Growers who spray row crops from a boom wet the tops of the plants well and the lower leaves badly. They need a drop leg: a hanging leg that carries spray down between two rows and delivers it to both sides through two opposed outlets. Dozens hang from one boom. Each will hit soil, stones and stems, so it must fold aside in any direction and come back with its outlets facing as before. The user sets height and aim in the field with ordinary spanners.

The leg fits square booms of 50 and 60 mm, and round ones of 33.7 and 42.4 mm. It draws from an existing nozzle body up to 250 mm along the boom: 18 mm in diameter, with two bayonet lugs 5 mm wide and 22 mm across. The outlets are 11/16-16 UN male, for the user's own tips and nuts, with a bore 12 mm wide and 24 mm deep for their strainers. It lives outdoors in mud, crop chemicals and liquid fertiliser.

We expect to sell 3,000 a year at a middle price; a farmer buys many at once, so cost matters. We are a small metalworking firm with sawing, turning, milling, pressing, laser cutting, bending and welding. Local suppliers do castings, mouldings, springs, rubber parts and surface treatment, and we buy from fittings catalogues.

| Need | Target or limit |
|---|---|
| Overall length | 900 to 1,100 mm |
| Height adjustment | at least 400 mm |
| Width over outlets, without tips | at most 100 mm |
| Dry mass | at most 2.8 kg |
| Side push at the outlets that swings them 30° | 20 to 60 N |
| Fold without permanent set | 60° in any direction |
| Steady level push at the outlets | 60 N, no slip on the boom, no lasting bend |
| Pressure | 2 to 6 bar working, 9 bar test |
| Flow | 4 L/min per outlet, no passage under 5 mm |

# The design

**What the leg has to survive**

The leg is a long lever. With the outlets about 0.8 m below the boom, a 60 N push puts some 50 N m into whatever holds the leg. The same push must fold it, so one part has to be much softer than the rest, and the steel above it must stay straight. The leg must also keep its aim, so the soft part may bend but must not stay turned.

**Where the liquid goes**

The obvious layout is one pipe from boom to outlets with a flexible piece in it. Then the liquid crosses the part that folds, and I need a hose inside it, sealed at both ends where nobody can reach. The height setting would still need a loose hose at the top. I separate the two jobs instead. A dry rod carries the load down to the flexible joint, and the hose enters a block just below it. Only the last 270 mm or so carries liquid. The price is a loop of hose that stands more than 100 mm out beside the rod and can catch leaves. That stays open: it needs a guide, which isn't in the model yet.

The rod is 16 mm mild steel, 616 mm long. Set at its lowest, the outlets are 866 mm below the clamp's mouth. Taking the leg as still straight, 60 N gives 52 N m, and over a section modulus of 402 mm³ that is 130 MPa, against a yield of 235. A tube of 16 x 2 mm would see 190 MPa and save over half a kilogram, but clamping screws would dent it. The mass limit leaves room for the solid bar, which weighs 0.97 kg.

**The joint that folds and comes back**

A sprung hinge folds in one plane, and knocks come from all round. A rubber joint bends every way but also twists. A close-wound coil spring bends every way and can twist too, but it stays shut until it is knocked, and its closing coils bring it back to straight.

I settle on 5 mm wire at 23 mm mean diameter, 22 coils, wound shut with 260 N of initial tension. About 16.4 coils are free between the end fittings. The coils pivot on one edge, so the preload is 260 N x 11.5 mm = 3.0 N m, and the stiffness after that is 8.7 N m per radian. The outlets are 323 mm below the spring's middle. They start to move at 9 N, and at 30° the spring takes (3.0 + 8.7 x 0.52) / 0.323 = 23 N. The weight of the lower leg adds about 1 N.

A lighter spring is tempting. But 4.5 mm wire in as many coils takes only 20 N at 30°, the leg's weight included, and about 19 N at the low end of its tension, which misses the target. Wire of 4 mm would give only about 15 N. At 60° the 5 mm wire reaches about 500 MPa, or 660 corrected for curvature, and I allow 760. With fewer coils, in a spring 11 mm shorter, it would reach about 740, so I keep all 22 and have more in hand for full folds.

Each end of the spring screws into a helical groove 0.2 mm larger than its 18 mm bore. Twist one way winds the coils tighter on the groove. Twist the other way would screw the spring further on, so a 3 mm spring pin stands in front of each wire end.

The lower groove is turned on the inlet block. The upper one needs a diameter of 20.5 mm, more than the rod has. Rather than turn a long thick bar down to 16 mm, I make a short thimble that fits over the rod's end. It is plug welded through its 3 mm floor, and the stop pin passes through thimble and rod together. The weld sits at the rod's tip, away from the bending.

**Four booms, one clamp**

A U-bolt suits one boom size, and I have four. Two bent saddles on M8 studs 80 mm apart take them all: the tabs open to 64 mm, square tube bears at its corners, and round pipe sits in the vees. The saddles are S355 strip, 50 x 8 mm, with a section modulus of 533 mm³. On a 50 mm square boom, 12 N m on the nuts, beyond their own drag, gives 7.5 kN a stud, acting 15 mm outside the boom's corner: 211 MPa. On 33.7 mm pipe the lever is 32 mm, so the nuts may take only 8 N m, for 300 MPa. Yield is 355, so the instructions give both torques: 12 N m on square booms, 8 N m on round ones. Strip 35 mm wide would allow only 6 N m on round pipe, too little to hold the thinnest one.

One saddle is welded to a 110 mm sleeve in which the rod slides and turns. Two M8 set screws with jam nuts press the rod against the far wall, so one pair of screws sets both height and aim, with two 13 mm spanners. With both slack the rod would slide out if nobody held it, so a third spring pin, 22 mm long, goes through its top end above the sleeve and catches on the rim of the bore. Four long M8 nuts welded to the sleeve give the screws and studs their thread. The sleeve is half-inch pipe, drilled to 16.5 mm after welding, when the heat has done its distorting.

**The wet end**

The drop tube is half-inch aluminium pipe, which keeps the swinging part light. It has taper threads at both ends, wedged into parallel ports so that the threads carry bending and twist as well as sealing. At the top thread, 60 N x 225 mm over about 336 mm³ gives 40 MPa.

Block and tee are both turned from 28 mm aluminium hexagon. Castings or mouldings would need tools that 3,000 a year repays slowly, while the hexagon gives flats for side ports and spanners, and 3.5 mm of wall outside the half-inch thread. The outlet nipples are brass, because users change tips often and the outlet threads wear. Brass in aluminium is a galvanic pair. Only thread sealant parts them so far: the aluminium has still to be given an anodised finish in the model. Even then the leg should be rinsed after fertiliser.

Cap, hose tail and gasket are stock sprayer fittings. The hose is reinforced PVC, 10 x 16 mm and 1 m long, and is clamped on its barbs. With the leg at its lowest, the straight distance to a nozzle body 250 mm away is about 0.71 m.

**Making and assembling it**

Rod, sleeve and tube are cut from stock. The saddles are laser cut and bent, and the threaded pieces turned. The spring is coiled outside and zinc-flake coated, since acid plating can embrittle hard wire. The clamp and the rod with its thimble are zinc plated after welding.

1. Weld the clamp, drill its bore and plate it. Weld the thimble to the rod, drill both for their pin and the rod's top end for another, and plate them.
2. Fit studs, loose saddle, washers and lock nuts.
3. Join nipples, tee, tube, block and barb with sealant.
4. Drive in the spring's two stop pins, then screw the spring on at both ends until the wire meets them.
5. Fit gasket, tail, cap, hose and clamps.
6. Slide the rod into the sleeve, drive the third pin through its top end, and tighten the set screws and jam nuts. Leak test.

**Checking against the brief**

- Length: met, 1,000 mm (900 to 1,100).
- Height adjustment: met, 483 mm (at least 400) with the rod filling the sleeve throughout. Upward, the thimble's rim stops on the sleeve. Downward, the pin through the rod's top end does, at a cost of 7 mm of travel.
- Width over outlets: met, 80 mm (at most 100).
- Mass: met, about 2.72 kg (at most 2.8).
- Push at 30°: met, at 24 N (20 to 60). A spring at the low end of its tension takes about 23 N.
- Fold of 60°: met on stress. Nothing stops the fold there, and repeated full folds use up the wire, so the spring is a wear part. Before release the design needs a stop just past 60° and a fatigue sum for the wire. Its life is to be tested.
- 60 N level push: this folds the leg to about 53°, and at the lowest setting puts 60 x 0.79 = 47 N m on the clamp. Square booms hold it by their corners. At a friction of 0.15 and 8 N m on the nuts, 42.4 mm pipe holds 71 N m and 33.7 mm pipe 57 N m, which meets it. With the 6 N m that 35 mm saddles allow, 33.7 mm pipe would hold only 43 N m, and the clamp would roll there. The friction is a guess, and below 0.13 the clamp would still roll, so its grip on wet, painted pipe is to be tested; if it rolls, the vees need teeth or a lining. The rod stays below yield.
- Pressure: to be tested. The hose tail, rated at 10 bar, is the lowest-rated bought part.
- Flow: 8 L/min through the tail's 7 mm bore runs at 3.5 m/s; the pressure loss is to be tested. The narrowest passage is the 6 mm gap between the nipples' inner ends, so the 5 mm limit is met.
- Mud, chemicals and fertiliser: not shown. Ammonia can crack stressed brass, and fertiliser attacks zinc, so materials and coatings have to be settled against the liquids used.
- Fits: the four booms (tabs open to 64 mm), the outlet thread (11/16-16 UN) and the strainer bore (12 x 24 mm) are met, and the 1 m hose covers the 0.71 m to the nozzle body. The cap's lock on the nozzle body and the return of the aim after a knock are to be tested.
- Price: not costed. Parts and shop time at 3,000 a year must be priced first.

design.py (build123d, millimetres) builds the pieces and their assembly, and ends with product, the parts list, where each made piece names the folder of its shop programs. Its other words: bodies: what moves as one, the first standing still; joins: how the copies of a body hold; joints: a tree, each at 0 in the pose drawn; after: joints that move first; holds_by: the pair that keeps a setting, or hand, or load; stops: copies that meet at the end of a range; springs: their two ends; order: each copy with the way it comes from, and how far; show: about six seconds of the product at work; stands: false if it is held, hung or bolted down; mounted: what a wall, door or bench holds; comes_out: pulls right out; tube: a soft hose that may be pinched shut; flexes: a piece that bends as the hinge; part_of: the larger machine; yearly: how many are made in a year; spec: the ratings, loads, sizes and flows of such a product; lead: screwed in along its way.

FILE: design.py
"""Drop leg for a boom sprayer: boom clamp, height rod, anti-twist spring, drop tube with two outlets, feed hose."""
from math import asin, ceil, cos, degrees, radians, sin, tan

from build123d import *

LENGTH = 1000

# Threads: major diameter, pitch, core hole
BSP_1_2 = (20.955, 1.814, 19.15)  # the ports are parallel pipe threads: Rp for tube and barb, G for the nipples
BSP_1_4 = (13.157, 1.337, 11.5)
TAPER, TUBE_GAUGE, BARB_GAUGE = 1 / 16, 8.2, 6  # tube and barb have ISO 7-1 R tapers, which reach that diameter so far from their tips
OUTLET = (17.463, 1.588)  # 11/16-16 UN, for standard spray tip nuts
M8, M8_PITCH, M8_CLEAR, M8_AF = 8, 1.25, 9, 13
RELIEF, PORT_NECK, OUTLET_NECK = 2.5, 11.2, 15.2  # width and diameters of the thread reliefs
DRILL_POINT = 140
HEX_CHAMFER, HEX_INSET = 30, 0.3  # the corners of every hexagon are turned off at this angle, from just inside the flats

# Tee and outlet nipples
TEE_AF, TEE_H, OUTLET_Z = 28, 44, 17
TEE_INSETS = (4, 2)  # how far the end faces are turned in from the flats, below and above
PORT_THREAD, PORT_DEPTH, PORT_CHAMFER, WATERWAY = 15, 18, 1.2, 10  # the tube's ports and the bore beyond them
NIPPLE_AF, NIPPLE_HEX, NIPPLE_OUT = 18, 6, 26
NIPPLE_IN, NIPPLE_BORE = 11, 8  # G1/4, drawn tight against its hexagon
STRAINER_D, STRAINER_L = 12, 24  # takes a standard tip strainer with a 15 mm flange

# Drop tube, 1/2 in pipe
PIPE_D, TUBE_FREE = 21.3, 198
TUBE_WALL, TUBE_IN, TUBE_THREAD = 2.8, 11, 13.2  # the taper binds by hand at its gauge length, and a wrench wedges it 1.5 turns further
TUBE_CONE = TUBE_GAUGE + (PIPE_D - BSP_1_2[0]) / TAPER  # here the taper runs out into the pipe
TUBE_L = TUBE_FREE + 2 * TUBE_IN

# Inlet block and barb
BLOCK_AF, BLOCK_H, INLET_Z = TEE_AF, 40, 29
BLOCK_Z = TEE_H + TUBE_FREE
INLET_THREAD, INLET_DEPTH, BARB_IN = 11, 16, 8  # the port is square to a flat; the barb is wedged in like the tube
BARB_SHANK, BARB_AF, BARB_HEX, BARB_BORE = 12.5, 14, 4, 7.5
BARB_D, BARB_L, BARB_PITCH, BARBS = 11.2, 20, 4, 4  # for 10 mm hose
BARB_LAND, BARB_GAP = 0.3, 1.3  # on and behind each crest

# Spring and its two spigots. At the tee it gives way at 9 N, and takes 24 N at 30 degrees and 39 N at 60.
WIRE, COIL_R, COILS = 5, 11.5, 22
INITIAL_TENSION = 260  # newtons; the coils are wound shut, so their pitch is the wire's diameter
WIRE_FLAT = 0.02  # the wire is drawn this much flat where the coils press on each other
COIL_LIFT = 3  # first wire centre above the block
SPRING_Z = BLOCK_Z + BLOCK_H + COIL_LIFT
SPRING_L = COILS * WIRE
SPIGOT_D, SPIGOT_L, SPIGOT_CHAMFER = 20.5, 14, 1.5  # from the wire's end to the tip it holds three coils, so 16 are free to bend
NECK_D, NECK_L = 2 * COIL_R - WIRE, 3.5  # the groove runs out into this neck, short of the wire's end
GROOVE_ROOT = NECK_D + 0.2  # the end coils are sprung open over it
GROOVE_FLOOR, GROOVE_ANGLE = 2.9, 60  # cradles the wire
# Twist one way wraps the coils tight on the spigots; the other way it pushes the wire's ends against two stop pins.
PIN_D, PIN_L, PIN_WALL, PIN_SLOT = 3, 22, 0.6, 0.36  # ISO 8752
PIN_TURN = degrees(asin(PIN_D / NECK_D))

# Rod. It runs on into the spring in one piece; the top spigot is a thimble over its end.
ROD_D, ROD_CHAMFER = 16, 2
SOCKET_D, SOCKET_CHAMFER = ROD_D + 0.1, 0.3  # the thimble's bore
SOCKET_FLOOR, PLUG_D = 3, 10  # its floor has a hole for a plug weld
SOCKET_RIM = 5  # from the stop pin's centre to the thimble's rim
ROD_IN = SPIGOT_L - SOCKET_FLOOR
ROD_Z = SPRING_Z + SPRING_L - ROD_IN
ROD_L = LENGTH - ROD_Z
CATCH_IN = 5.5  # from the rod's top to the pin that keeps it in the sleeve

# Boom clamp. Beyond their own drag, its nuts take 12 N m on square booms of 50 to 60, and 8 N m on round ones of 34 to 60.
SLEEVE_L, CLAMP_Z = 110, 845
SLEEVE_WALL, SLEEVE_BORE = 2.6, ROD_D + 0.5  # the pipe is drilled to size after welding
CLAMP_X = (ROD_D - SLEEVE_BORE) / 2  # the set screws press the rod against the far wall
BOSS_H, BOSS_PITCH = 12, 80
SEAT_D, SEAT_DEPTH = 15.5, 1.2  # a spot face places each boss and holds it square for welding
SEAT_R = PIPE_D / 2 - SEAT_DEPTH
SCREW_L, STUD_L = 25, 105
HEAD_H, NUT_H, LOCK_NUT_H, LOCK_RING, WASHER = 5.3, 6.8, 9.2, (12.2, 10.4), (8.4, 16, 1.6)
STUD_PROUD, STUD_CLEAR = 2 * M8_PITCH, 1  # beyond the nut, and short of the sleeve
SADDLE_L, SADDLE_T = 112, 8
SADDLE_W, SADDLE_CORNER, JAW_HOLE = 50, 3, 9.5  # the loose saddle's holes leave room for the studs' splay
VEE_SLOPE, BEND_R = 27, 16
VEE_DEPTH = BOSS_H - SEAT_DEPTH + (BEND_R + SADDLE_T) * (1 / cos(radians(VEE_SLOPE)) - 1)  # the apex lies on the sleeve
VEE_HALF = VEE_DEPTH / tan(radians(VEE_SLOPE))
JAW_GAP = 8

# Hose, 10 x 16, and its clamps
HOSE_BORE, HOSE_D, HOSE_STRAIGHT = 10, 16, BARB_L + 1
HOSE_LOOP = [(-12, -103, 301), (-18, -109, 415), (-6, -70, 516), (48, -45, 622), (151, -40, 687), (272, -40, 672), (364, -40, 593), (399, -40, 490)]
HOSE_END, CAP_LEAN = (369, -40, 379), 27
BAND_BORE, BAND_T = HOSE_D - 1, 0.6  # the bands squeeze the hose's wall by a sixth
EAR_BAND, EAR_W, EAR_H = 7, 8, 3
WORM_BAND, WORM_D, WORM_L, WORM_AF, WORM_HEAD = 9, 8, 13, 7, 5
CLAMP_SETBACK = 3  # each band lies over two crests

# Stock quick-fit cap, hose tail and gasket, for a nozzle body of 18 mm with two lugs 5 wide and 22 across
CAP_D, CAP_L, CAP_WAIST, CAP_DRAFT, CAP_SHOULDER, CAP_LIP = 27, 27, 14, 2, 3, 1
WING_R, WING_AT, WING_L = 2, 13, 20
CAP_BORE, CAP_FLOOR, CAP_HOLE, DRAFT = 22.4, 3, 13, 0.75
FLANGE_D, FLANGE_T, TAIL_NECK, TAIL_BORE, CAP_PLAY = 17.5, 2.5, 11.6, 7, 1
NOSE_D, NOSE_H, GASKET_BORE, GASKET_T = 10.3, 2, 9.4, 4
GASKET_Z = CAP_FLOOR + FLANGE_T
LUG_BACK, SQUEEZE = 10, 0.6  # the lugs' backs from the body's sealing end, and what the locked cap takes off the gasket
POCKET_Z = GASKET_Z + GASKET_T - SQUEEZE + LUG_BACK
RAMP = [(y, POCKET_Z + z) for y, z in ((-8, 0), (-0.3, 0), (0.5, -0.2), (5, SQUEEZE), (8, 2.5))]  # pocket, crest, 10 degree ramp and lead-in
LEDGE_BORE, LEDGE_TOP, LEDGE_HALF, STOP_ARC = 18.8, POCKET_Z + 3, 36, 50

INLET = Pos(0, -BLOCK_AF / 2, INLET_Z) * Rot(90, 0, 0)  # in the block, at the port's mouth; Z points out
BLOCK_SPIGOT = Pos(0, 0, BLOCK_H + COIL_LIFT)  # in the block
ROD_SPIGOT = Pos(0, 0, ROD_IN) * Rot(180, 0, 0)  # in the rod
PIN = Rot(0, 0, -PIN_TURN) * Rot(0, 90, 0)  # in a spigot
RIGHT, LEFT = Rot(0, 90, 0), Rot(0, -90, 0)
CATCH = Pos(0, 0, ROD_L - CATCH_IN) * LEFT  # in the rod
SEATS = [Pos(0, 0, side * BOSS_PITCH / 2) * way * Pos(0, 0, SEAT_R) for way in (LEFT, RIGHT) for side in (1, -1)]  # in the sleeve
UP = (Align.CENTER, Align.CENTER, Align.MIN)
DOWN = (Align.CENTER, Align.CENTER, Align.MAX)


def turned(points):
    """A solid of revolution about Z from (radius, z) corners."""
    with BuildPart() as body:
        with BuildSketch(Plane.XZ):
            Polygon(*points, align=None)
        revolve(axis=Axis.Z)
    return body.part


def hex_corner(af, inset):
    """The cone that turns a hexagon's corners off: radius at the end face, radius clear of the corners, and its height."""
    r, clear = af / 2 - inset, 0.625 * af
    return r, clear, (clear - r) * tan(radians(HEX_CHAMFER))


def hexagon(af, z0, z1, insets=(HEX_INSET, HEX_INSET)):
    """Hexagon bar with flats toward Y and its corners turned off at both ends."""
    (r0, clear, rise0), (r1, _, rise1) = (hex_corner(af, inset) for inset in insets)
    with BuildPart() as body:
        with BuildSketch(Plane.XY.offset(z0)):
            RegularPolygon(af / 2, 6, major_radius=False)
        extrude(amount=z1 - z0)
        add(turned([(0, z0), (r0, z0), (clear, z0 + rise0), (clear, z1 - rise1), (r1, z1), (0, z1)]), mode=Mode.INTERSECT)
    return body.part


def point(d):
    """The height of a drill's point."""
    return d / 2 / tan(radians(DRILL_POINT / 2))


def drilled(d, z0, z1):
    """A blind hole from z0 to z1, with the drill's point."""
    return turned([(0, z0), (d / 2, z0), (d / 2, z1), (0, z1 + (point(d) if z1 > z0 else -point(d)))])


def spigot(back):
    """Spring spigot along +Z with a right-hand groove. The wire ends at +X on z = 0, and the neck reaches so far back behind it."""
    r, neck, root = SPIGOT_D / 2, NECK_D / 2, GROOVE_ROOT / 2
    depth = r - root + 0.2
    mouth = GROOVE_FLOOR / 2 + depth * tan(radians(GROOVE_ANGLE / 2))
    with BuildPart() as turn:
        with BuildSketch(Plane.XZ):
            Polygon((root, -GROOVE_FLOOR / 2), (root + depth, -mouth), (root + depth, mouth), (root, GROOVE_FLOOR / 2), align=None)
        sweep(path=Edge.make_helix(WIRE, WIRE, r), is_frenet=True)
    with BuildPart() as body:
        add(turned([(0, -back), (neck, -back), (neck, NECK_L), (r, NECK_L), (r, SPIGOT_L - SPIGOT_CHAMFER), (r - SPIGOT_CHAMFER, SPIGOT_L), (0, SPIGOT_L)]))
        for k in range(ceil(SPIGOT_L / WIRE)):
            add(Pos(0, 0, k * WIRE) * turn.part, mode=Mode.SUBTRACT)
        with Locations(PIN):
            Cylinder(PIN_D / 2, SPIGOT_D, mode=Mode.SUBTRACT)
    return body.part


def tube_port(waterway):
    """The tapped port for the tube, along +Z from its mouth, and the waterway to that depth."""
    with BuildPart() as port:
        Cylinder(BSP_1_2[0] / 2, PORT_THREAD, align=UP)
        Cylinder(BSP_1_2[2] / 2, PORT_DEPTH, align=UP)
        Cone(BSP_1_2[2] / 2 + PORT_CHAMFER, BSP_1_2[2] / 2, PORT_CHAMFER, align=UP)
        add(drilled(WATERWAY, 0, waterway))
    return port.part


def make_tee():
    with BuildPart() as tee:
        add(hexagon(TEE_AF, 0, TEE_H, TEE_INSETS))
        add(Pos(0, 0, TEE_H) * Rot(180, 0, 0) * tube_port(TEE_H - OUTLET_Z), mode=Mode.SUBTRACT)
        with Locations((0, 0, OUTLET_Z)):
            Cylinder(BSP_1_4[0] / 2, TEE_AF, rotation=(90, 0, 0), mode=Mode.SUBTRACT)
    return tee.part


def male_end(size, length, relief, neck, gauge=0):
    """(radius, distance from the tip) along a male thread with its lead-in and the relief before its shoulder; with a gauge length it tapers."""
    lead, end, slope = round(0.7 * size[1], 1), length - relief, TAPER / 2 if gauge else 0
    r0, r1 = (size[0] / 2 + slope * (s - gauge) for s in (lead, end))
    return [(r0 - lead, 0), (r0, lead), (r1, end), (neck / 2, end), (neck / 2, length)]


def stub(outline, tip, sign):
    """A turned end whose tip lies at z = tip and points to sign."""
    return turned([(0, tip), *[(r, tip - sign * s) for r, s in outline], (0, tip - sign * outline[-1][1])])


NIPPLE_PORT_END = male_end(BSP_1_4, NIPPLE_IN, RELIEF, PORT_NECK)
NIPPLE_OUTLET_END = male_end(OUTLET, NIPPLE_OUT - NIPPLE_HEX, RELIEF, OUTLET_NECK)
BARB_PORT_END = male_end(BSP_1_4, BARB_SHANK, RELIEF, PORT_NECK, BARB_GAUGE)
CRESTS = [k * BARB_PITCH for k in range(1, BARBS + 1)]
TOOTH = [(BARB_D / 2, -BARB_LAND), (BARB_D / 2, 0), (HOSE_BORE / 2, 0), (HOSE_BORE / 2, BARB_GAP)]
BARB_END = [(HOSE_BORE / 2 - 0.3, 0), *[(r, crest + s) for crest in CRESTS for r, s in TOOTH], (HOSE_BORE / 2, BARB_L)]
TUBE_END = male_end(BSP_1_2, TUBE_CONE, 0, PIPE_D, TUBE_GAUGE)[:3]


def make_nipple():
    with BuildPart() as nipple:
        add([hexagon(NIPPLE_AF, 0, NIPPLE_HEX), stub(NIPPLE_PORT_END, -NIPPLE_IN, -1), stub(NIPPLE_OUTLET_END, NIPPLE_OUT, 1)])
        Hole(NIPPLE_BORE / 2)
        add(drilled(STRAINER_D, NIPPLE_OUT, NIPPLE_OUT - STRAINER_L), mode=Mode.SUBTRACT)
    return nipple.part


def make_tube():
    end = [(PIPE_D / 2 - TUBE_WALL, 0), *TUBE_END]
    with BuildPart() as tube:
        add(turned(end + [(r, TUBE_L - z) for r, z in reversed(end)]))
    return tube.part


def make_block():
    with BuildPart() as block:
        add([hexagon(BLOCK_AF, 0, BLOCK_H), BLOCK_SPIGOT * spigot(COIL_LIFT)])
        add(tube_port(INLET_Z), mode=Mode.SUBTRACT)
        add(INLET * drilled(BSP_1_4[2], 0, -INLET_DEPTH), mode=Mode.SUBTRACT)
        with Locations(INLET):
            Cylinder(BSP_1_4[0] / 2, INLET_THREAD, align=DOWN, mode=Mode.SUBTRACT)
    return block.part


def make_barb():
    seat = BARB_SHANK + BARB_HEX
    with BuildPart() as barb:
        add([stub(BARB_PORT_END, 0, -1), hexagon(BARB_AF, BARB_SHANK, seat), stub(BARB_END, seat + BARB_L, 1)])
        Hole(BARB_BORE / 2)
    return barb.part


def make_spring():
    with BuildPart() as spring:
        with BuildLine():
            coils = [Helix(WIRE, WIRE, COIL_R, center=(0, 0, k * WIRE)) for k in range(COILS)]
        with BuildSketch(Plane(coils[0] @ 0, x_dir=(1, 0, 0), z_dir=coils[0] % 0)):
            Circle(WIRE / 2)
            Rectangle(2 * WIRE, WIRE - 2 * WIRE_FLAT, mode=Mode.INTERSECT)
        sweep(is_frenet=True)
    return spring.part


def make_top_spigot():
    with BuildPart() as thimble:
        add(spigot(SOCKET_RIM))
        with Locations((0, 0, ROD_IN)):
            Cylinder(SOCKET_D / 2, ROD_IN + SOCKET_RIM, align=DOWN, mode=Mode.SUBTRACT)
        with Locations((0, 0, -SOCKET_RIM)):
            Cone(SOCKET_D / 2 + SOCKET_CHAMFER, SOCKET_D / 2, SOCKET_CHAMFER, align=UP, mode=Mode.SUBTRACT)
        Hole(PLUG_D / 2)
    return thimble.part


def make_rod():
    with BuildPart() as rod:
        Cylinder(ROD_D / 2, ROD_L, align=UP)
        chamfer(rod.edges().filter_by(GeomType.CIRCLE), ROD_CHAMFER)
        with Locations(ROD_SPIGOT * PIN, CATCH):
            Hole(PIN_D / 2)
    return rod.part


def make_sleeve():
    with BuildPart() as sleeve:
        Cylinder(PIPE_D / 2, SLEEVE_L)
        Hole(SLEEVE_BORE / 2)
        with Locations(*SEATS):
            Cylinder(SEAT_D / 2, SEAT_DEPTH + 1, align=UP, mode=Mode.SUBTRACT)
        with Locations(*SEATS[:2]):
            Cylinder(M8_CLEAR / 2, SEAT_R, align=DOWN, mode=Mode.SUBTRACT)
    return sleeve.part


def make_saddle(hole):
    """The tabs' outer faces lie on z = 0 and the vee hangs below."""
    mid, half = SADDLE_T / 2, VEE_HALF - SADDLE_T / 2 * tan(radians(VEE_SLOPE / 2))
    with BuildPart() as saddle:
        with BuildLine(Plane.XZ):
            FilletPolyline((-SADDLE_L / 2, mid), (-half, mid), (0, mid - half * tan(radians(VEE_SLOPE))), (half, mid), (SADDLE_L / 2, mid), radius=BEND_R + mid)
        with BuildSketch(Plane.YZ.offset(-SADDLE_L / 2)):
            Rectangle(SADDLE_W, SADDLE_T, align=(Align.CENTER, Align.MIN))
        sweep()
        fillet(saddle.edges().filter_by(Axis.Z).filter_by(lambda e: abs(e.center().X) > BOSS_PITCH / 2), SADDLE_CORNER)
        with GridLocations(BOSS_PITCH, 0, 2, 1):
            Hole(hole / 2)
    return saddle.part


# Places
BLOCK = Pos(0, 0, BLOCK_Z)
TOP_SPIGOT = Pos(0, 0, ROD_Z) * ROD_SPIGOT
PINS = [TOP_SPIGOT * PIN, BLOCK * BLOCK_SPIGOT * PIN,
        Pos(0, 0, ROD_Z) * CATCH * Pos(0, 0, (NECK_D - PIN_L) / 2)]  # the last one stands out evenly on both sides
BARB = BLOCK * INLET * Pos(0, 0, -BARB_IN)
HOSE_IN = Plane(BARB * Pos(0, 0, BARB_SHANK + BARB_HEX))  # at each end of the hose, Z points into it
HOSE_OUT = Plane(Pos(HOSE_END) * Rot(0, CAP_LEAN, 0))
CAP = HOSE_OUT.location * Rot(180, 0, 0) * Pos(0, 0, CAP_PLAY)


# Bought parts
def cap_sector(r0, r1, a0, a1):
    """A piece of ring from the cap's back to the ledges' top, wider toward the back by its draft."""
    with BuildPart() as sector:
        with BuildSketch(Plane.XY.offset(LEDGE_TOP)):
            Circle(r1)
            Circle(r0, mode=Mode.SUBTRACT)
            Polygon((0, 0), *[(CAP_D * cos(radians(a)), CAP_D * sin(radians(a))) for a in (a0, a1)], align=None, mode=Mode.INTERSECT)
        extrude(amount=-LEDGE_TOP, taper=-DRAFT)
    return sector.part


def make_cap():
    r, lean = CAP_D / 2, tan(radians(CAP_DRAFT))
    with BuildPart() as wing:
        with BuildSketch(Plane.XZ):
            Ellipse(WING_R, WING_L / 2)
            split(bisect_by=Plane.YZ)
        revolve(axis=Axis.Z)
    with BuildPart() as room:
        with BuildSketch(Plane.XY.offset(CAP_FLOOR)):
            Circle(CAP_BORE / 2)
        extrude(amount=CAP_L, taper=-DRAFT)
        with PolarLocations(0, 2):  # ledge and stop rib
            add(cap_sector(LEDGE_BORE / 2, r, -LEDGE_HALF - STOP_ARC, LEDGE_HALF), mode=Mode.SUBTRACT)
    with BuildPart() as window:  # from the back, up to the ramp behind a ledge
        with BuildSketch(Plane.YZ):
            Polygon((RAMP[0][0], 0), (RAMP[-1][0], 0), *reversed(RAMP), align=None)
        extrude(amount=CAP_D)
        add(cap_sector(LEDGE_BORE / 2 - 0.1, CAP_BORE / 2 + 0.3, -LEDGE_HALF, LEDGE_HALF + 2), mode=Mode.INTERSECT)
    with BuildPart() as cap:
        add(turned([(0, 0), (r - lean * CAP_WAIST, 0), (r, CAP_WAIST), (r - lean * (CAP_L - CAP_WAIST), CAP_L), (0, CAP_L)]))
        fillet(cap.edges().filter_by(GeomType.CIRCLE).sort_by(Axis.Z)[0], CAP_SHOULDER)
        fillet(cap.edges().filter_by(GeomType.CIRCLE).sort_by(Axis.Z)[-1], CAP_LIP)
        with Locations((0, 0, CAP_WAIST)), PolarLocations(WING_AT, 2):
            add(Rot(0, 0, 180) * wing.part)
        add([room.part, window.part, Rot(0, 0, 180) * window.part], mode=Mode.SUBTRACT)
        Hole(CAP_HOLE / 2)
    return cap.part


def make_tail():
    top = GASKET_Z + NOSE_H
    with BuildPart() as tail:
        add(stub(BARB_END, -CAP_PLAY - BARB_L, -1))
        add(turned([(0, -CAP_PLAY), (TAIL_NECK / 2, -CAP_PLAY), (TAIL_NECK / 2, CAP_FLOOR), (FLANGE_D / 2, CAP_FLOOR), (FLANGE_D / 2, GASKET_Z),
                    (NOSE_D / 2, GASKET_Z), (NOSE_D / 2, top), (0, top)]))
        Hole(TAIL_BORE / 2)
    return tail.part


def make_gasket():
    with BuildPart() as gasket:
        Cylinder(FLANGE_D / 2, GASKET_T, align=UP)
        Hole(GASKET_BORE / 2)
    return gasket.part


def make_hose():
    a, b = (end.origin + end.z_dir * HOSE_STRAIGHT for end in (HOSE_IN, HOSE_OUT))
    with BuildPart() as hose:
        with BuildLine():
            Line(HOSE_IN.origin, a)
            Spline(a, *HOSE_LOOP, b, tangents=(HOSE_IN.z_dir, -HOSE_OUT.z_dir), tangent_scalars=(1, 1))
            Line(b, HOSE_OUT.origin)
        with BuildSketch(HOSE_IN):
            Circle(HOSE_D / 2)
            Circle(HOSE_BORE / 2, mode=Mode.SUBTRACT)
        sweep()
    return hose.part


def make_ear_clamp():
    with BuildPart() as clamp:
        with BuildSketch():
            Circle(BAND_BORE / 2 + BAND_T)
            with Locations((0, BAND_BORE / 2 + EAR_H / 2)):
                RectangleRounded(EAR_W, EAR_H, 1)
                RectangleRounded(EAR_W - 2 * BAND_T, EAR_H - 2 * BAND_T, 0.4, mode=Mode.SUBTRACT)
            Circle(BAND_BORE / 2, mode=Mode.SUBTRACT)
        extrude(amount=EAR_BAND)
    return clamp.part

def make_worm_clip():
    worm = Plane.XZ.shift_origin((-BAND_BORE / 2 - BAND_T - WORM_D / 2, 0, WORM_BAND / 2))
    with BuildPart() as clip:
        Cylinder(BAND_BORE / 2 + BAND_T, WORM_BAND, align=UP)
        with BuildSketch(worm):
            Circle(WORM_D / 2)
            Rectangle(WORM_D, WORM_D, align=(Align.MIN, Align.CENTER))
        extrude(amount=WORM_L / 2, both=True)
        with BuildSketch(worm.offset(WORM_L / 2)):
            RegularPolygon(WORM_AF / 2, 6, major_radius=False)
        extrude(amount=WORM_HEAD)
        with Locations(worm.offset(WORM_L / 2 + WORM_HEAD)):
            Box(WORM_D + 1, 1.2, 3, mode=Mode.SUBTRACT)
        Hole(BAND_BORE / 2)
    return clip.part


def make_nut(height):
    with BuildPart() as nut:
        add(hexagon(M8_AF, 0, height))
        Hole(M8 / 2)
    return nut.part


def make_lock_nut():
    with BuildPart() as nut:
        add(make_nut(NUT_H))
        add(turned([(M8 / 2, NUT_H), (LOCK_RING[0] / 2, NUT_H), (LOCK_RING[1] / 2, LOCK_NUT_H), (M8 / 2, LOCK_NUT_H)]))
    return nut.part


def make_washer():
    with BuildPart() as washer:
        Cylinder(WASHER[1] / 2, WASHER[2], align=UP)
        Hole(WASHER[0] / 2)
    return washer.part


def make_stud(length):
    with BuildPart() as stud:
        Cylinder(M8 / 2, length, align=DOWN)
        chamfer(stud.edges().sort_by(Axis.Z)[0], 0.6)
    return stud.part

def make_set_screw():
    with BuildPart() as screw:
        add([make_stud(SCREW_L), hexagon(M8_AF, 0, HEAD_H)])
    return screw.part


def make_pin():
    with BuildPart() as pin:
        Cylinder(PIN_D / 2, PIN_L, align=DOWN)
        chamfer(pin.edges().filter_by(GeomType.CIRCLE), PIN_WALL, PIN_WALL / 2)
        Hole(PIN_D / 2 - PIN_WALL)
        with Locations((PIN_D / 2, 0, 0)):
            Box(PIN_D, PIN_SLOT, PIN_L, align=DOWN, mode=Mode.SUBTRACT)
    return pin.part


LEVELS = [CLAMP_Z + side * BOSS_PITCH / 2 for side in (1, -1)]
SLEEVE = Pos(CLAMP_X, 0, CLAMP_Z)
STUD_X = CLAMP_X + SEAT_R + STUD_CLEAR
FIXED_X = CLAMP_X + SEAT_R + BOSS_H
LOOSE_X = FIXED_X + 2 * SADDLE_T + JAW_GAP
NUT_X = STUD_X + STUD_L - STUD_PROUD - LOCK_NUT_H
WASHER_X = NUT_X - WASHER[2]

if __name__ == "__main__":
    nipple, boss, stud, screw = make_nipple(), make_nut(BOSS_H), make_stud(STUD_L), make_set_screw()
    nut, jam_nut, washer, pin = make_lock_nut(), make_nut(NUT_H), make_washer(), make_pin()
    assembly = Compound(children=[
        SLEEVE * make_sleeve(),  # Sleeve-1
        *[SLEEVE * seat * boss for seat in SEATS],  # Boss
        Pos(FIXED_X, 0, CLAMP_Z) * RIGHT * make_saddle(M8_CLEAR),  # Fixed saddle-1
        Pos(LOOSE_X, 0, CLAMP_Z) * LEFT * make_saddle(JAW_HOLE),  # Loose saddle-1
        *[Pos(STUD_X + STUD_L, 0, z) * RIGHT * stud for z in LEVELS],  # Stud
        *[Pos(WASHER_X, 0, z) * RIGHT * washer for z in LEVELS],  # Washer
        *[Pos(NUT_X, 0, z) * RIGHT * nut for z in LEVELS],  # Lock nut
        *[Pos(-ROD_D / 2 - SCREW_L, 0, z) * LEFT * screw for z in LEVELS],  # Set screw
        *[SLEEVE * seat * Pos(0, 0, BOSS_H) * jam_nut for seat in SEATS[:2]],  # Jam nut
        Pos(0, 0, ROD_Z) * make_rod(),  # Rod-1
        TOP_SPIGOT * make_top_spigot(),  # Top spigot-1
        Pos(0, 0, SPRING_Z) * make_spring(),  # Spring-1
        *[place * Pos(0, 0, PIN_L - NECK_D / 2) * pin for place in PINS],  # Stop pin
        BLOCK * make_block(),  # Inlet block-1
        BARB * make_barb(),  # Inlet barb-1
        Pos(0, 0, TEE_H - TUBE_IN) * make_tube(),  # Drop tube-1
        Rot(0, 0, 90) * make_tee(),  # Tee-1
        *[Pos(0, 0, OUTLET_Z) * way * Pos(0, 0, TEE_AF / 2) * nipple for way in (LEFT, RIGHT)],  # Outlet nipple
        make_hose(),  # Hose-1
        HOSE_IN.offset(CLAMP_SETBACK).location * Rot(0, 0, -90) * make_ear_clamp(),  # Ear clamp-1
        HOSE_OUT.offset(CLAMP_SETBACK).location * make_worm_clip(),  # Hose clip-1
        CAP * make_tail(),  # Hose tail-1
        CAP * make_cap(),  # Cap-1
        CAP * Pos(0, 0, GASKET_Z) * make_gasket(),  # Gasket-1
    ])


def thread(size, male, start, end, **more):
    return {"male": male, "d": size[0], "pitch": size[1], "from": list(start), "to": list(end), **more}


def way(place, sign=1):
    return list(Plane(place).z_dir * sign)


ZINC = {"material": "mild steel S235", "finish": "zinc steel"}
SADDLE_STEEL = {**ZINC, "material": "structural steel S355"}
ALUMINIUM = {"material": "aluminium 6061-T6", "finish": "aluminium"}
BRASS = {"material": "brass C360", "finish": "brass"}
STAINLESS = {"material": "stainless steel 304", "finish": "stainless steel"}
JAW_OPEN = WASHER_X - LOOSE_X
LIFT = CLAMP_Z - SLEEVE_L / 2 - (SPRING_Z + SPRING_L + SOCKET_RIM)
ENTRY = LENGTH - (CLAMP_Z - SLEEVE_L / 2)  # from the sleeve's mouth to the rod's top
DROP = ENTRY - SLEEVE_L - CATCH_IN - PIN_D / 2  # until the rod's top pin meets the sleeve
TAKE_UP = JAW_GAP + JAW_OPEN - 50  # until the tabs stand 50 apart
PER_MM = 360 / M8_PITCH
SLACK = {"upper screw": 360, "lower screw": 360}

product = {
    "name": "Sprayer drop leg with anti-twist spring",
    "yearly": 3000,
    "pieces": {
        "Sleeve": {"folder": "sleeve", **ZINC},
        "Fixed saddle": {"folder": "fixed_saddle", **SADDLE_STEEL},
        "Loose saddle": {"folder": "loose_saddle", **SADDLE_STEEL},
        "Rod": {"folder": "rod", **ZINC},
        "Top spigot": {"folder": "top_spigot", **ZINC},
        "Spring": {"folder": "spring", "material": "spring steel", "finish": "zinc steel"},
        "Inlet block": {"folder": "inlet_block", **ALUMINIUM, "threads": [
            thread(BSP_1_2, False, (0, 0, 0), (0, 0, PORT_THREAD)), thread(BSP_1_4, False, *[(INLET * Pos(0, 0, s)).position for s in (0, -INLET_THREAD)])]},
        "Inlet barb": {"folder": "inlet_barb", **BRASS, "threads": [thread(BSP_1_4, True, (0, 0, 0), (0, 0, BARB_SHANK - RELIEF), taper="1:16")]},
        "Drop tube": {"folder": "drop_tube", **ALUMINIUM, "threads": [
            thread(BSP_1_2, True, (0, 0, tip), (0, 0, end), taper="1:16") for tip, end in ((0, TUBE_THREAD), (TUBE_L, TUBE_L - TUBE_THREAD))]},
        "Tee": {"folder": "tee", **ALUMINIUM, "threads": [
            thread(BSP_1_2, False, (0, 0, TEE_H), (0, 0, TEE_H - PORT_THREAD)), thread(BSP_1_4, False, (0, -TEE_AF / 2, OUTLET_Z), (0, TEE_AF / 2, OUTLET_Z))]},
        "Outlet nipple": {"folder": "outlet_nipple", **BRASS, "threads": [
            thread(BSP_1_4, True, (0, 0, -NIPPLE_IN), (0, 0, -RELIEF)), thread(OUTLET, True, (0, 0, NIPPLE_OUT), (0, 0, NIPPLE_HEX + RELIEF))]},
        "Cap": {"bought": "quick-fit bayonet cap for sprayer nozzle bodies, round hole, red", "material": "acetal (POM)", "finish": "#d0142c plastic", "grams": 8},
        "Hose tail": {"bought": "hose shank insert for quick-fit nozzle caps, hose 10 mm, 10 bar", "material": "PA6-GF30", "finish": "black plastic", "grams": 2.5},
        "Gasket": {"bought": "seat gasket for quick-fit nozzle caps, 17.5 x 9.4 x 4, EPDM", "material": "rubber EPDM", "finish": "black rubber", "grams": 0.8},
        "Hose": {"bought": "spray hose 10 x 16, yarn-reinforced soft PVC, 40 bar, 1 m", "finish": "#f58228 plastic", "tube": HOSE_D, "grams": 160,
                 "material": "TPU"},
        "Hose clip": {"bought": "worm-drive hose clip DIN 3017 12-20, band 9, stainless", **STAINLESS, "grams": 12},
        "Ear clamp": {"bought": "one-ear hose clamp 14.5-17, band 7 x 0.6, stainless", **STAINLESS, "grams": 2},
        # The bosses are plated with the welded clamp, and their threads chased after welding
        "Boss": {"bought": "high hexagon nut M8 x 12, plain steel, for welding", **ZINC, "grams": 9, "threads": [thread((M8, M8_PITCH), False, (0, 0, 0), (0, 0, BOSS_H))]},
        "Stud": {"bought": f"ROD M8x{STUD_L}"},
        "Set screw": {"bought": f"ISO4017 M8x{SCREW_L}"},
        "Jam nut": {"bought": "ISO4032 M8"},
        "Lock nut": {"bought": "ISO7040 M8"},
        "Washer": {"bought": "ISO7089 M8"},
        "Stop pin": {"bought": f"slotted spring pin ISO 8752 {PIN_D} x {PIN_L}, heavy duty, stainless", "material": "stainless spring steel 301", "finish": "stainless steel", "grams": 0.7},
    },
    "bodies": {
        "clamp": ["Sleeve-1"],
        "jaw": ["Loose saddle-1"],
        "upper nut": ["Lock nut-1", "Washer-1"],  # the washers slide freely between nut and saddle
        "lower nut": ["Lock nut-2", "Washer-2"],
        "upper screw": ["Set screw-1", "Jam nut-1"],  # a jam nut is slackened before its screw and tightened after it
        "lower screw": ["Set screw-2", "Jam nut-2"],
        "rod": ["Rod-1", "Top spigot-1", "Stop pin-1", "Stop pin-3", "Spring-1"],
        "leg": ["Inlet block-1", "Stop pin-2", "Inlet barb-1", "Drop tube-1", "Tee-1", "Outlet nipple-1", "Outlet nipple-2",
                "Hose-1", "Ear clamp-1", "Hose clip-1", "Hose tail-1", "Gasket-1"],
        "cap": ["Cap-1"],
    },
    "joins": [
        *[[f"Boss-{k}", "Sleeve-1", "weld"] for k in (1, 2, 3, 4)],  # MIG
        *[["Fixed saddle-1", other, "weld"] for other in ("Sleeve-1", "Boss-3", "Boss-4")],
        ["Top spigot-1", "Rod-1", "weld"],  # MIG plug weld through the thimble's floor, onto the rod's end
        ["Spring-1", "Top spigot-1", "press"], ["Spring-1", "Inlet block-1", "press"],  # screwed into the grooves, 0.2 tight
        ["Stop pin-1", "Rod-1", "press"], ["Stop pin-2", "Inlet block-1", "press"], ["Stop pin-3", "Rod-1", "press"],
        ["Hose-1", "Inlet barb-1", "press"], ["Hose-1", "Hose tail-1", "press"],
        ["Ear clamp-1", "Hose-1", "crimp"], ["Hose clip-1", "Hose-1", "clamp"],
        ["Gasket-1", "Hose tail-1", "press"],  # stretched on the nose; the boom's nozzle body squeezes it
        # Anaerobic sealant, with activator, in the tightened pipe threads; thread locker on the studs
        *[[a, b, "glue"] for a, b in (("Drop tube-1", "Tee-1"), ("Drop tube-1", "Inlet block-1"), ("Inlet barb-1", "Inlet block-1"),
                                      ("Outlet nipple-1", "Tee-1"), ("Outlet nipple-2", "Tee-1"), ("Stud-1", "Boss-3"), ("Stud-2", "Boss-4"))],
    ],
    "joints": [
        {"name": "jaw", "type": "slide", "on": "clamp", "moves": "jaw", "at": [LOOSE_X, 0, CLAMP_Z], "axis": [1, 0, 0], "range": [-JAW_GAP, JAW_OPEN]},
        *[{"name": name, "type": "screw", "on": "clamp", "moves": name, "at": [NUT_X, 0, z], "axis": [1, 0, 0], "pitch": M8_PITCH,
           "range": [-(JAW_OPEN + JAW_GAP) * PER_MM, (STUD_X + STUD_L - WASHER_X + 1) * PER_MM], "comes_out": True, "after": {"jaw": -JAW_GAP}} for name, z in zip(("upper nut", "lower nut"), LEVELS)],
        *[{"name": name, "type": "screw", "on": "clamp", "moves": name, "at": [-ROD_D / 2, 0, z], "axis": [-1, 0, 0], "pitch": M8_PITCH,
           "range": [0, SCREW_L * PER_MM], "comes_out": True} for name, z in zip(SLACK, LEVELS)],
        {"name": "height", "type": "turn-slide", "on": "clamp", "moves": "rod", "at": [0, 0, CLAMP_Z], "axis": [0, 0, 1], "range": [-DROP, LIFT],
         "after": SLACK, "holds_by": ["Set screw-1", "Rod-1"]},
        # The spring bends this far in every direction, and twists a little
        {"name": "breakaway", "type": "hinge", "on": "rod", "moves": "leg", "at": [0, 0, SPRING_Z + SPRING_L / 2], "axis": [0, 1, 0], "range": [-60, 60], "flexes": "Spring-1"},
        # Free on its tail until it is on a nozzle body, where it locks in a quarter turn
        {"name": "cap", "type": "hinge", "on": "leg", "moves": "cap", "at": list(CAP.position), "axis": way(CAP)},
    ],
    "stops": [
        {"joint": "jaw", "at": -JAW_GAP, "between": ["Loose saddle-1", "Fixed saddle-1"]},
        {"joint": "jaw", "at": JAW_OPEN, "between": ["Loose saddle-1", "Washer-1"]},
        {"joint": "height.slide", "at": LIFT, "between": ["Top spigot-1", "Sleeve-1"]},
        {"joint": "height.slide", "at": -DROP, "between": ["Stop pin-3", "Sleeve-1"]},
    ],
    "springs": [{"copy": "Spring-1", "from": ["leg", [0, 0, SPRING_Z]], "to": ["rod", [0, 0, SPRING_Z + SPRING_L]]}],
    "order": [
        {"put": ["Sleeve-1"]},
        {"put": ["Boss-1", "Boss-2"], "from": [-1, 0, 0], "travel": 20},
        {"put": ["Boss-3", "Boss-4"], "from": [1, 0, 0], "travel": 20},
        {"put": ["Fixed saddle-1"], "from": [1, 0, 0], "travel": 30},
        *[{"put": copies, "from": [1, 0, 0], "travel": STUD_L} for copies in (["Stud-1", "Stud-2"], ["Loose saddle-1"], ["Washer-1", "Washer-2"], ["Lock nut-1", "Lock nut-2"])],
        {"group": "rod", "steps": [
            {"put": ["Rod-1"]},
            {"put": ["Top spigot-1"], "from": [0, 0, -1], "travel": 20},
            {"put": ["Stop pin-1"], "from": way(PINS[0]), "travel": 30}]},
        {"group": "hose", "steps": [
            {"put": ["Hose tail-1"]},
            {"put": ["Gasket-1"], "from": way(CAP), "travel": 20},
            {"put": ["Cap-1"], "from": way(CAP, -1), "travel": 60},
            {"group": "hose and clamps", "steps": [  # the clamps go on slack, and are closed once the hose is on its barbs
                {"put": ["Hose-1"]},
                {"put": ["Hose clip-1"], "from": way(CAP), "travel": 20},
                {"put": ["Ear clamp-1"], "from": way(BARB, -1), "travel": 20}]},
            {"put": ["@hose and clamps"], "from": way(CAP, -1), "travel": 30}]},
        {"group": "leg", "steps": [
            {"put": ["Tee-1"]},
            {"put": ["Outlet nipple-1"], "from": [-1, 0, 0], "travel": 20},
            {"put": ["Outlet nipple-2"], "from": [1, 0, 0], "travel": 20},
            {"put": ["Drop tube-1"], "from": [0, 0, 1], "travel": 20},
            {"put": ["Inlet block-1"], "from": [0, 0, 1], "travel": 20},
            {"put": ["Inlet barb-1"], "from": way(BARB), "travel": 20},
            {"put": ["Stop pin-2"], "from": way(PINS[1]), "travel": 30},
            # Each end of the spring is screwed on until the wire meets its pin
            {"put": ["Spring-1"], "from": [0, 0, 1], "travel": 30, "lead": WIRE, "at": [0, 0, SPRING_Z]},
            {"put": ["@rod"], "from": [0, 0, 1], "travel": 30, "lead": WIRE, "at": [0, 0, SPRING_Z]},
            {"put": ["@hose"], "from": way(BARB), "travel": 30}]},
        {"put": ["@leg"], "from": [0, 0, -1], "travel": ENTRY + 10},
        {"put": ["Stop pin-3"], "from": way(PINS[2]), "travel": 30},
        *[{"group": f"screw {k}", "steps": [{"put": [f"Set screw-{k}"]}, {"put": [f"Jam nut-{k}"], "from": [1, 0, 0], "travel": SCREW_L}]} for k in (1, 2)],
        *[{"put": [f"@screw {k}"], "from": [-1, 0, 0], "travel": 30} for k in (1, 2)],
    ],
    "show": [
        {"move": {"jaw": JAW_OPEN}, "seconds": 0.6},
        {"move": {"jaw": JAW_OPEN - TAKE_UP, "upper nut": -TAKE_UP * PER_MM, "lower nut": -TAKE_UP * PER_MM}, "seconds": 0.8},
        {"move": SLACK, "seconds": 0.4},
        {"move": {"height.slide": 250}, "seconds": 1},
        {"move": {"upper screw": 0, "lower screw": 0, "cap": 90}, "seconds": 0.5},
        {"move": {"breakaway": 60}, "seconds": 1.2},
        {"move": {"breakaway": -15}, "seconds": 0.7},
        {"move": {"breakaway": 0}, "seconds": 0.5},
    ],
    "stands": False,
    "mounted": ["Fixed saddle-1"],
    "part_of": "boom sprayer",
    "spec": {
        "size": [None, None, LENGTH],
        "mates": [["Outlet nipple-1", "11/16-16"], ["Outlet nipple-2", "11/16-16"]],
        "loads": [{"on": "Tee-1", "newtons": 60, "way": [-1, 0, 0]}, *[{"in": copy, "bar": 6} for copy in ("Drop tube-1", "Tee-1", "Inlet block-1", "Hose tail-1")]],
        "flows": [{"of": "water", "bar": 6, "in": list((CAP * Pos(0, 0, GASKET_Z)).position), "out": [side * (TEE_AF / 2 + NIPPLE_OUT - 2), 0, OUTLET_Z], "bore": 6} for side in (-1, 1)],
    },
}
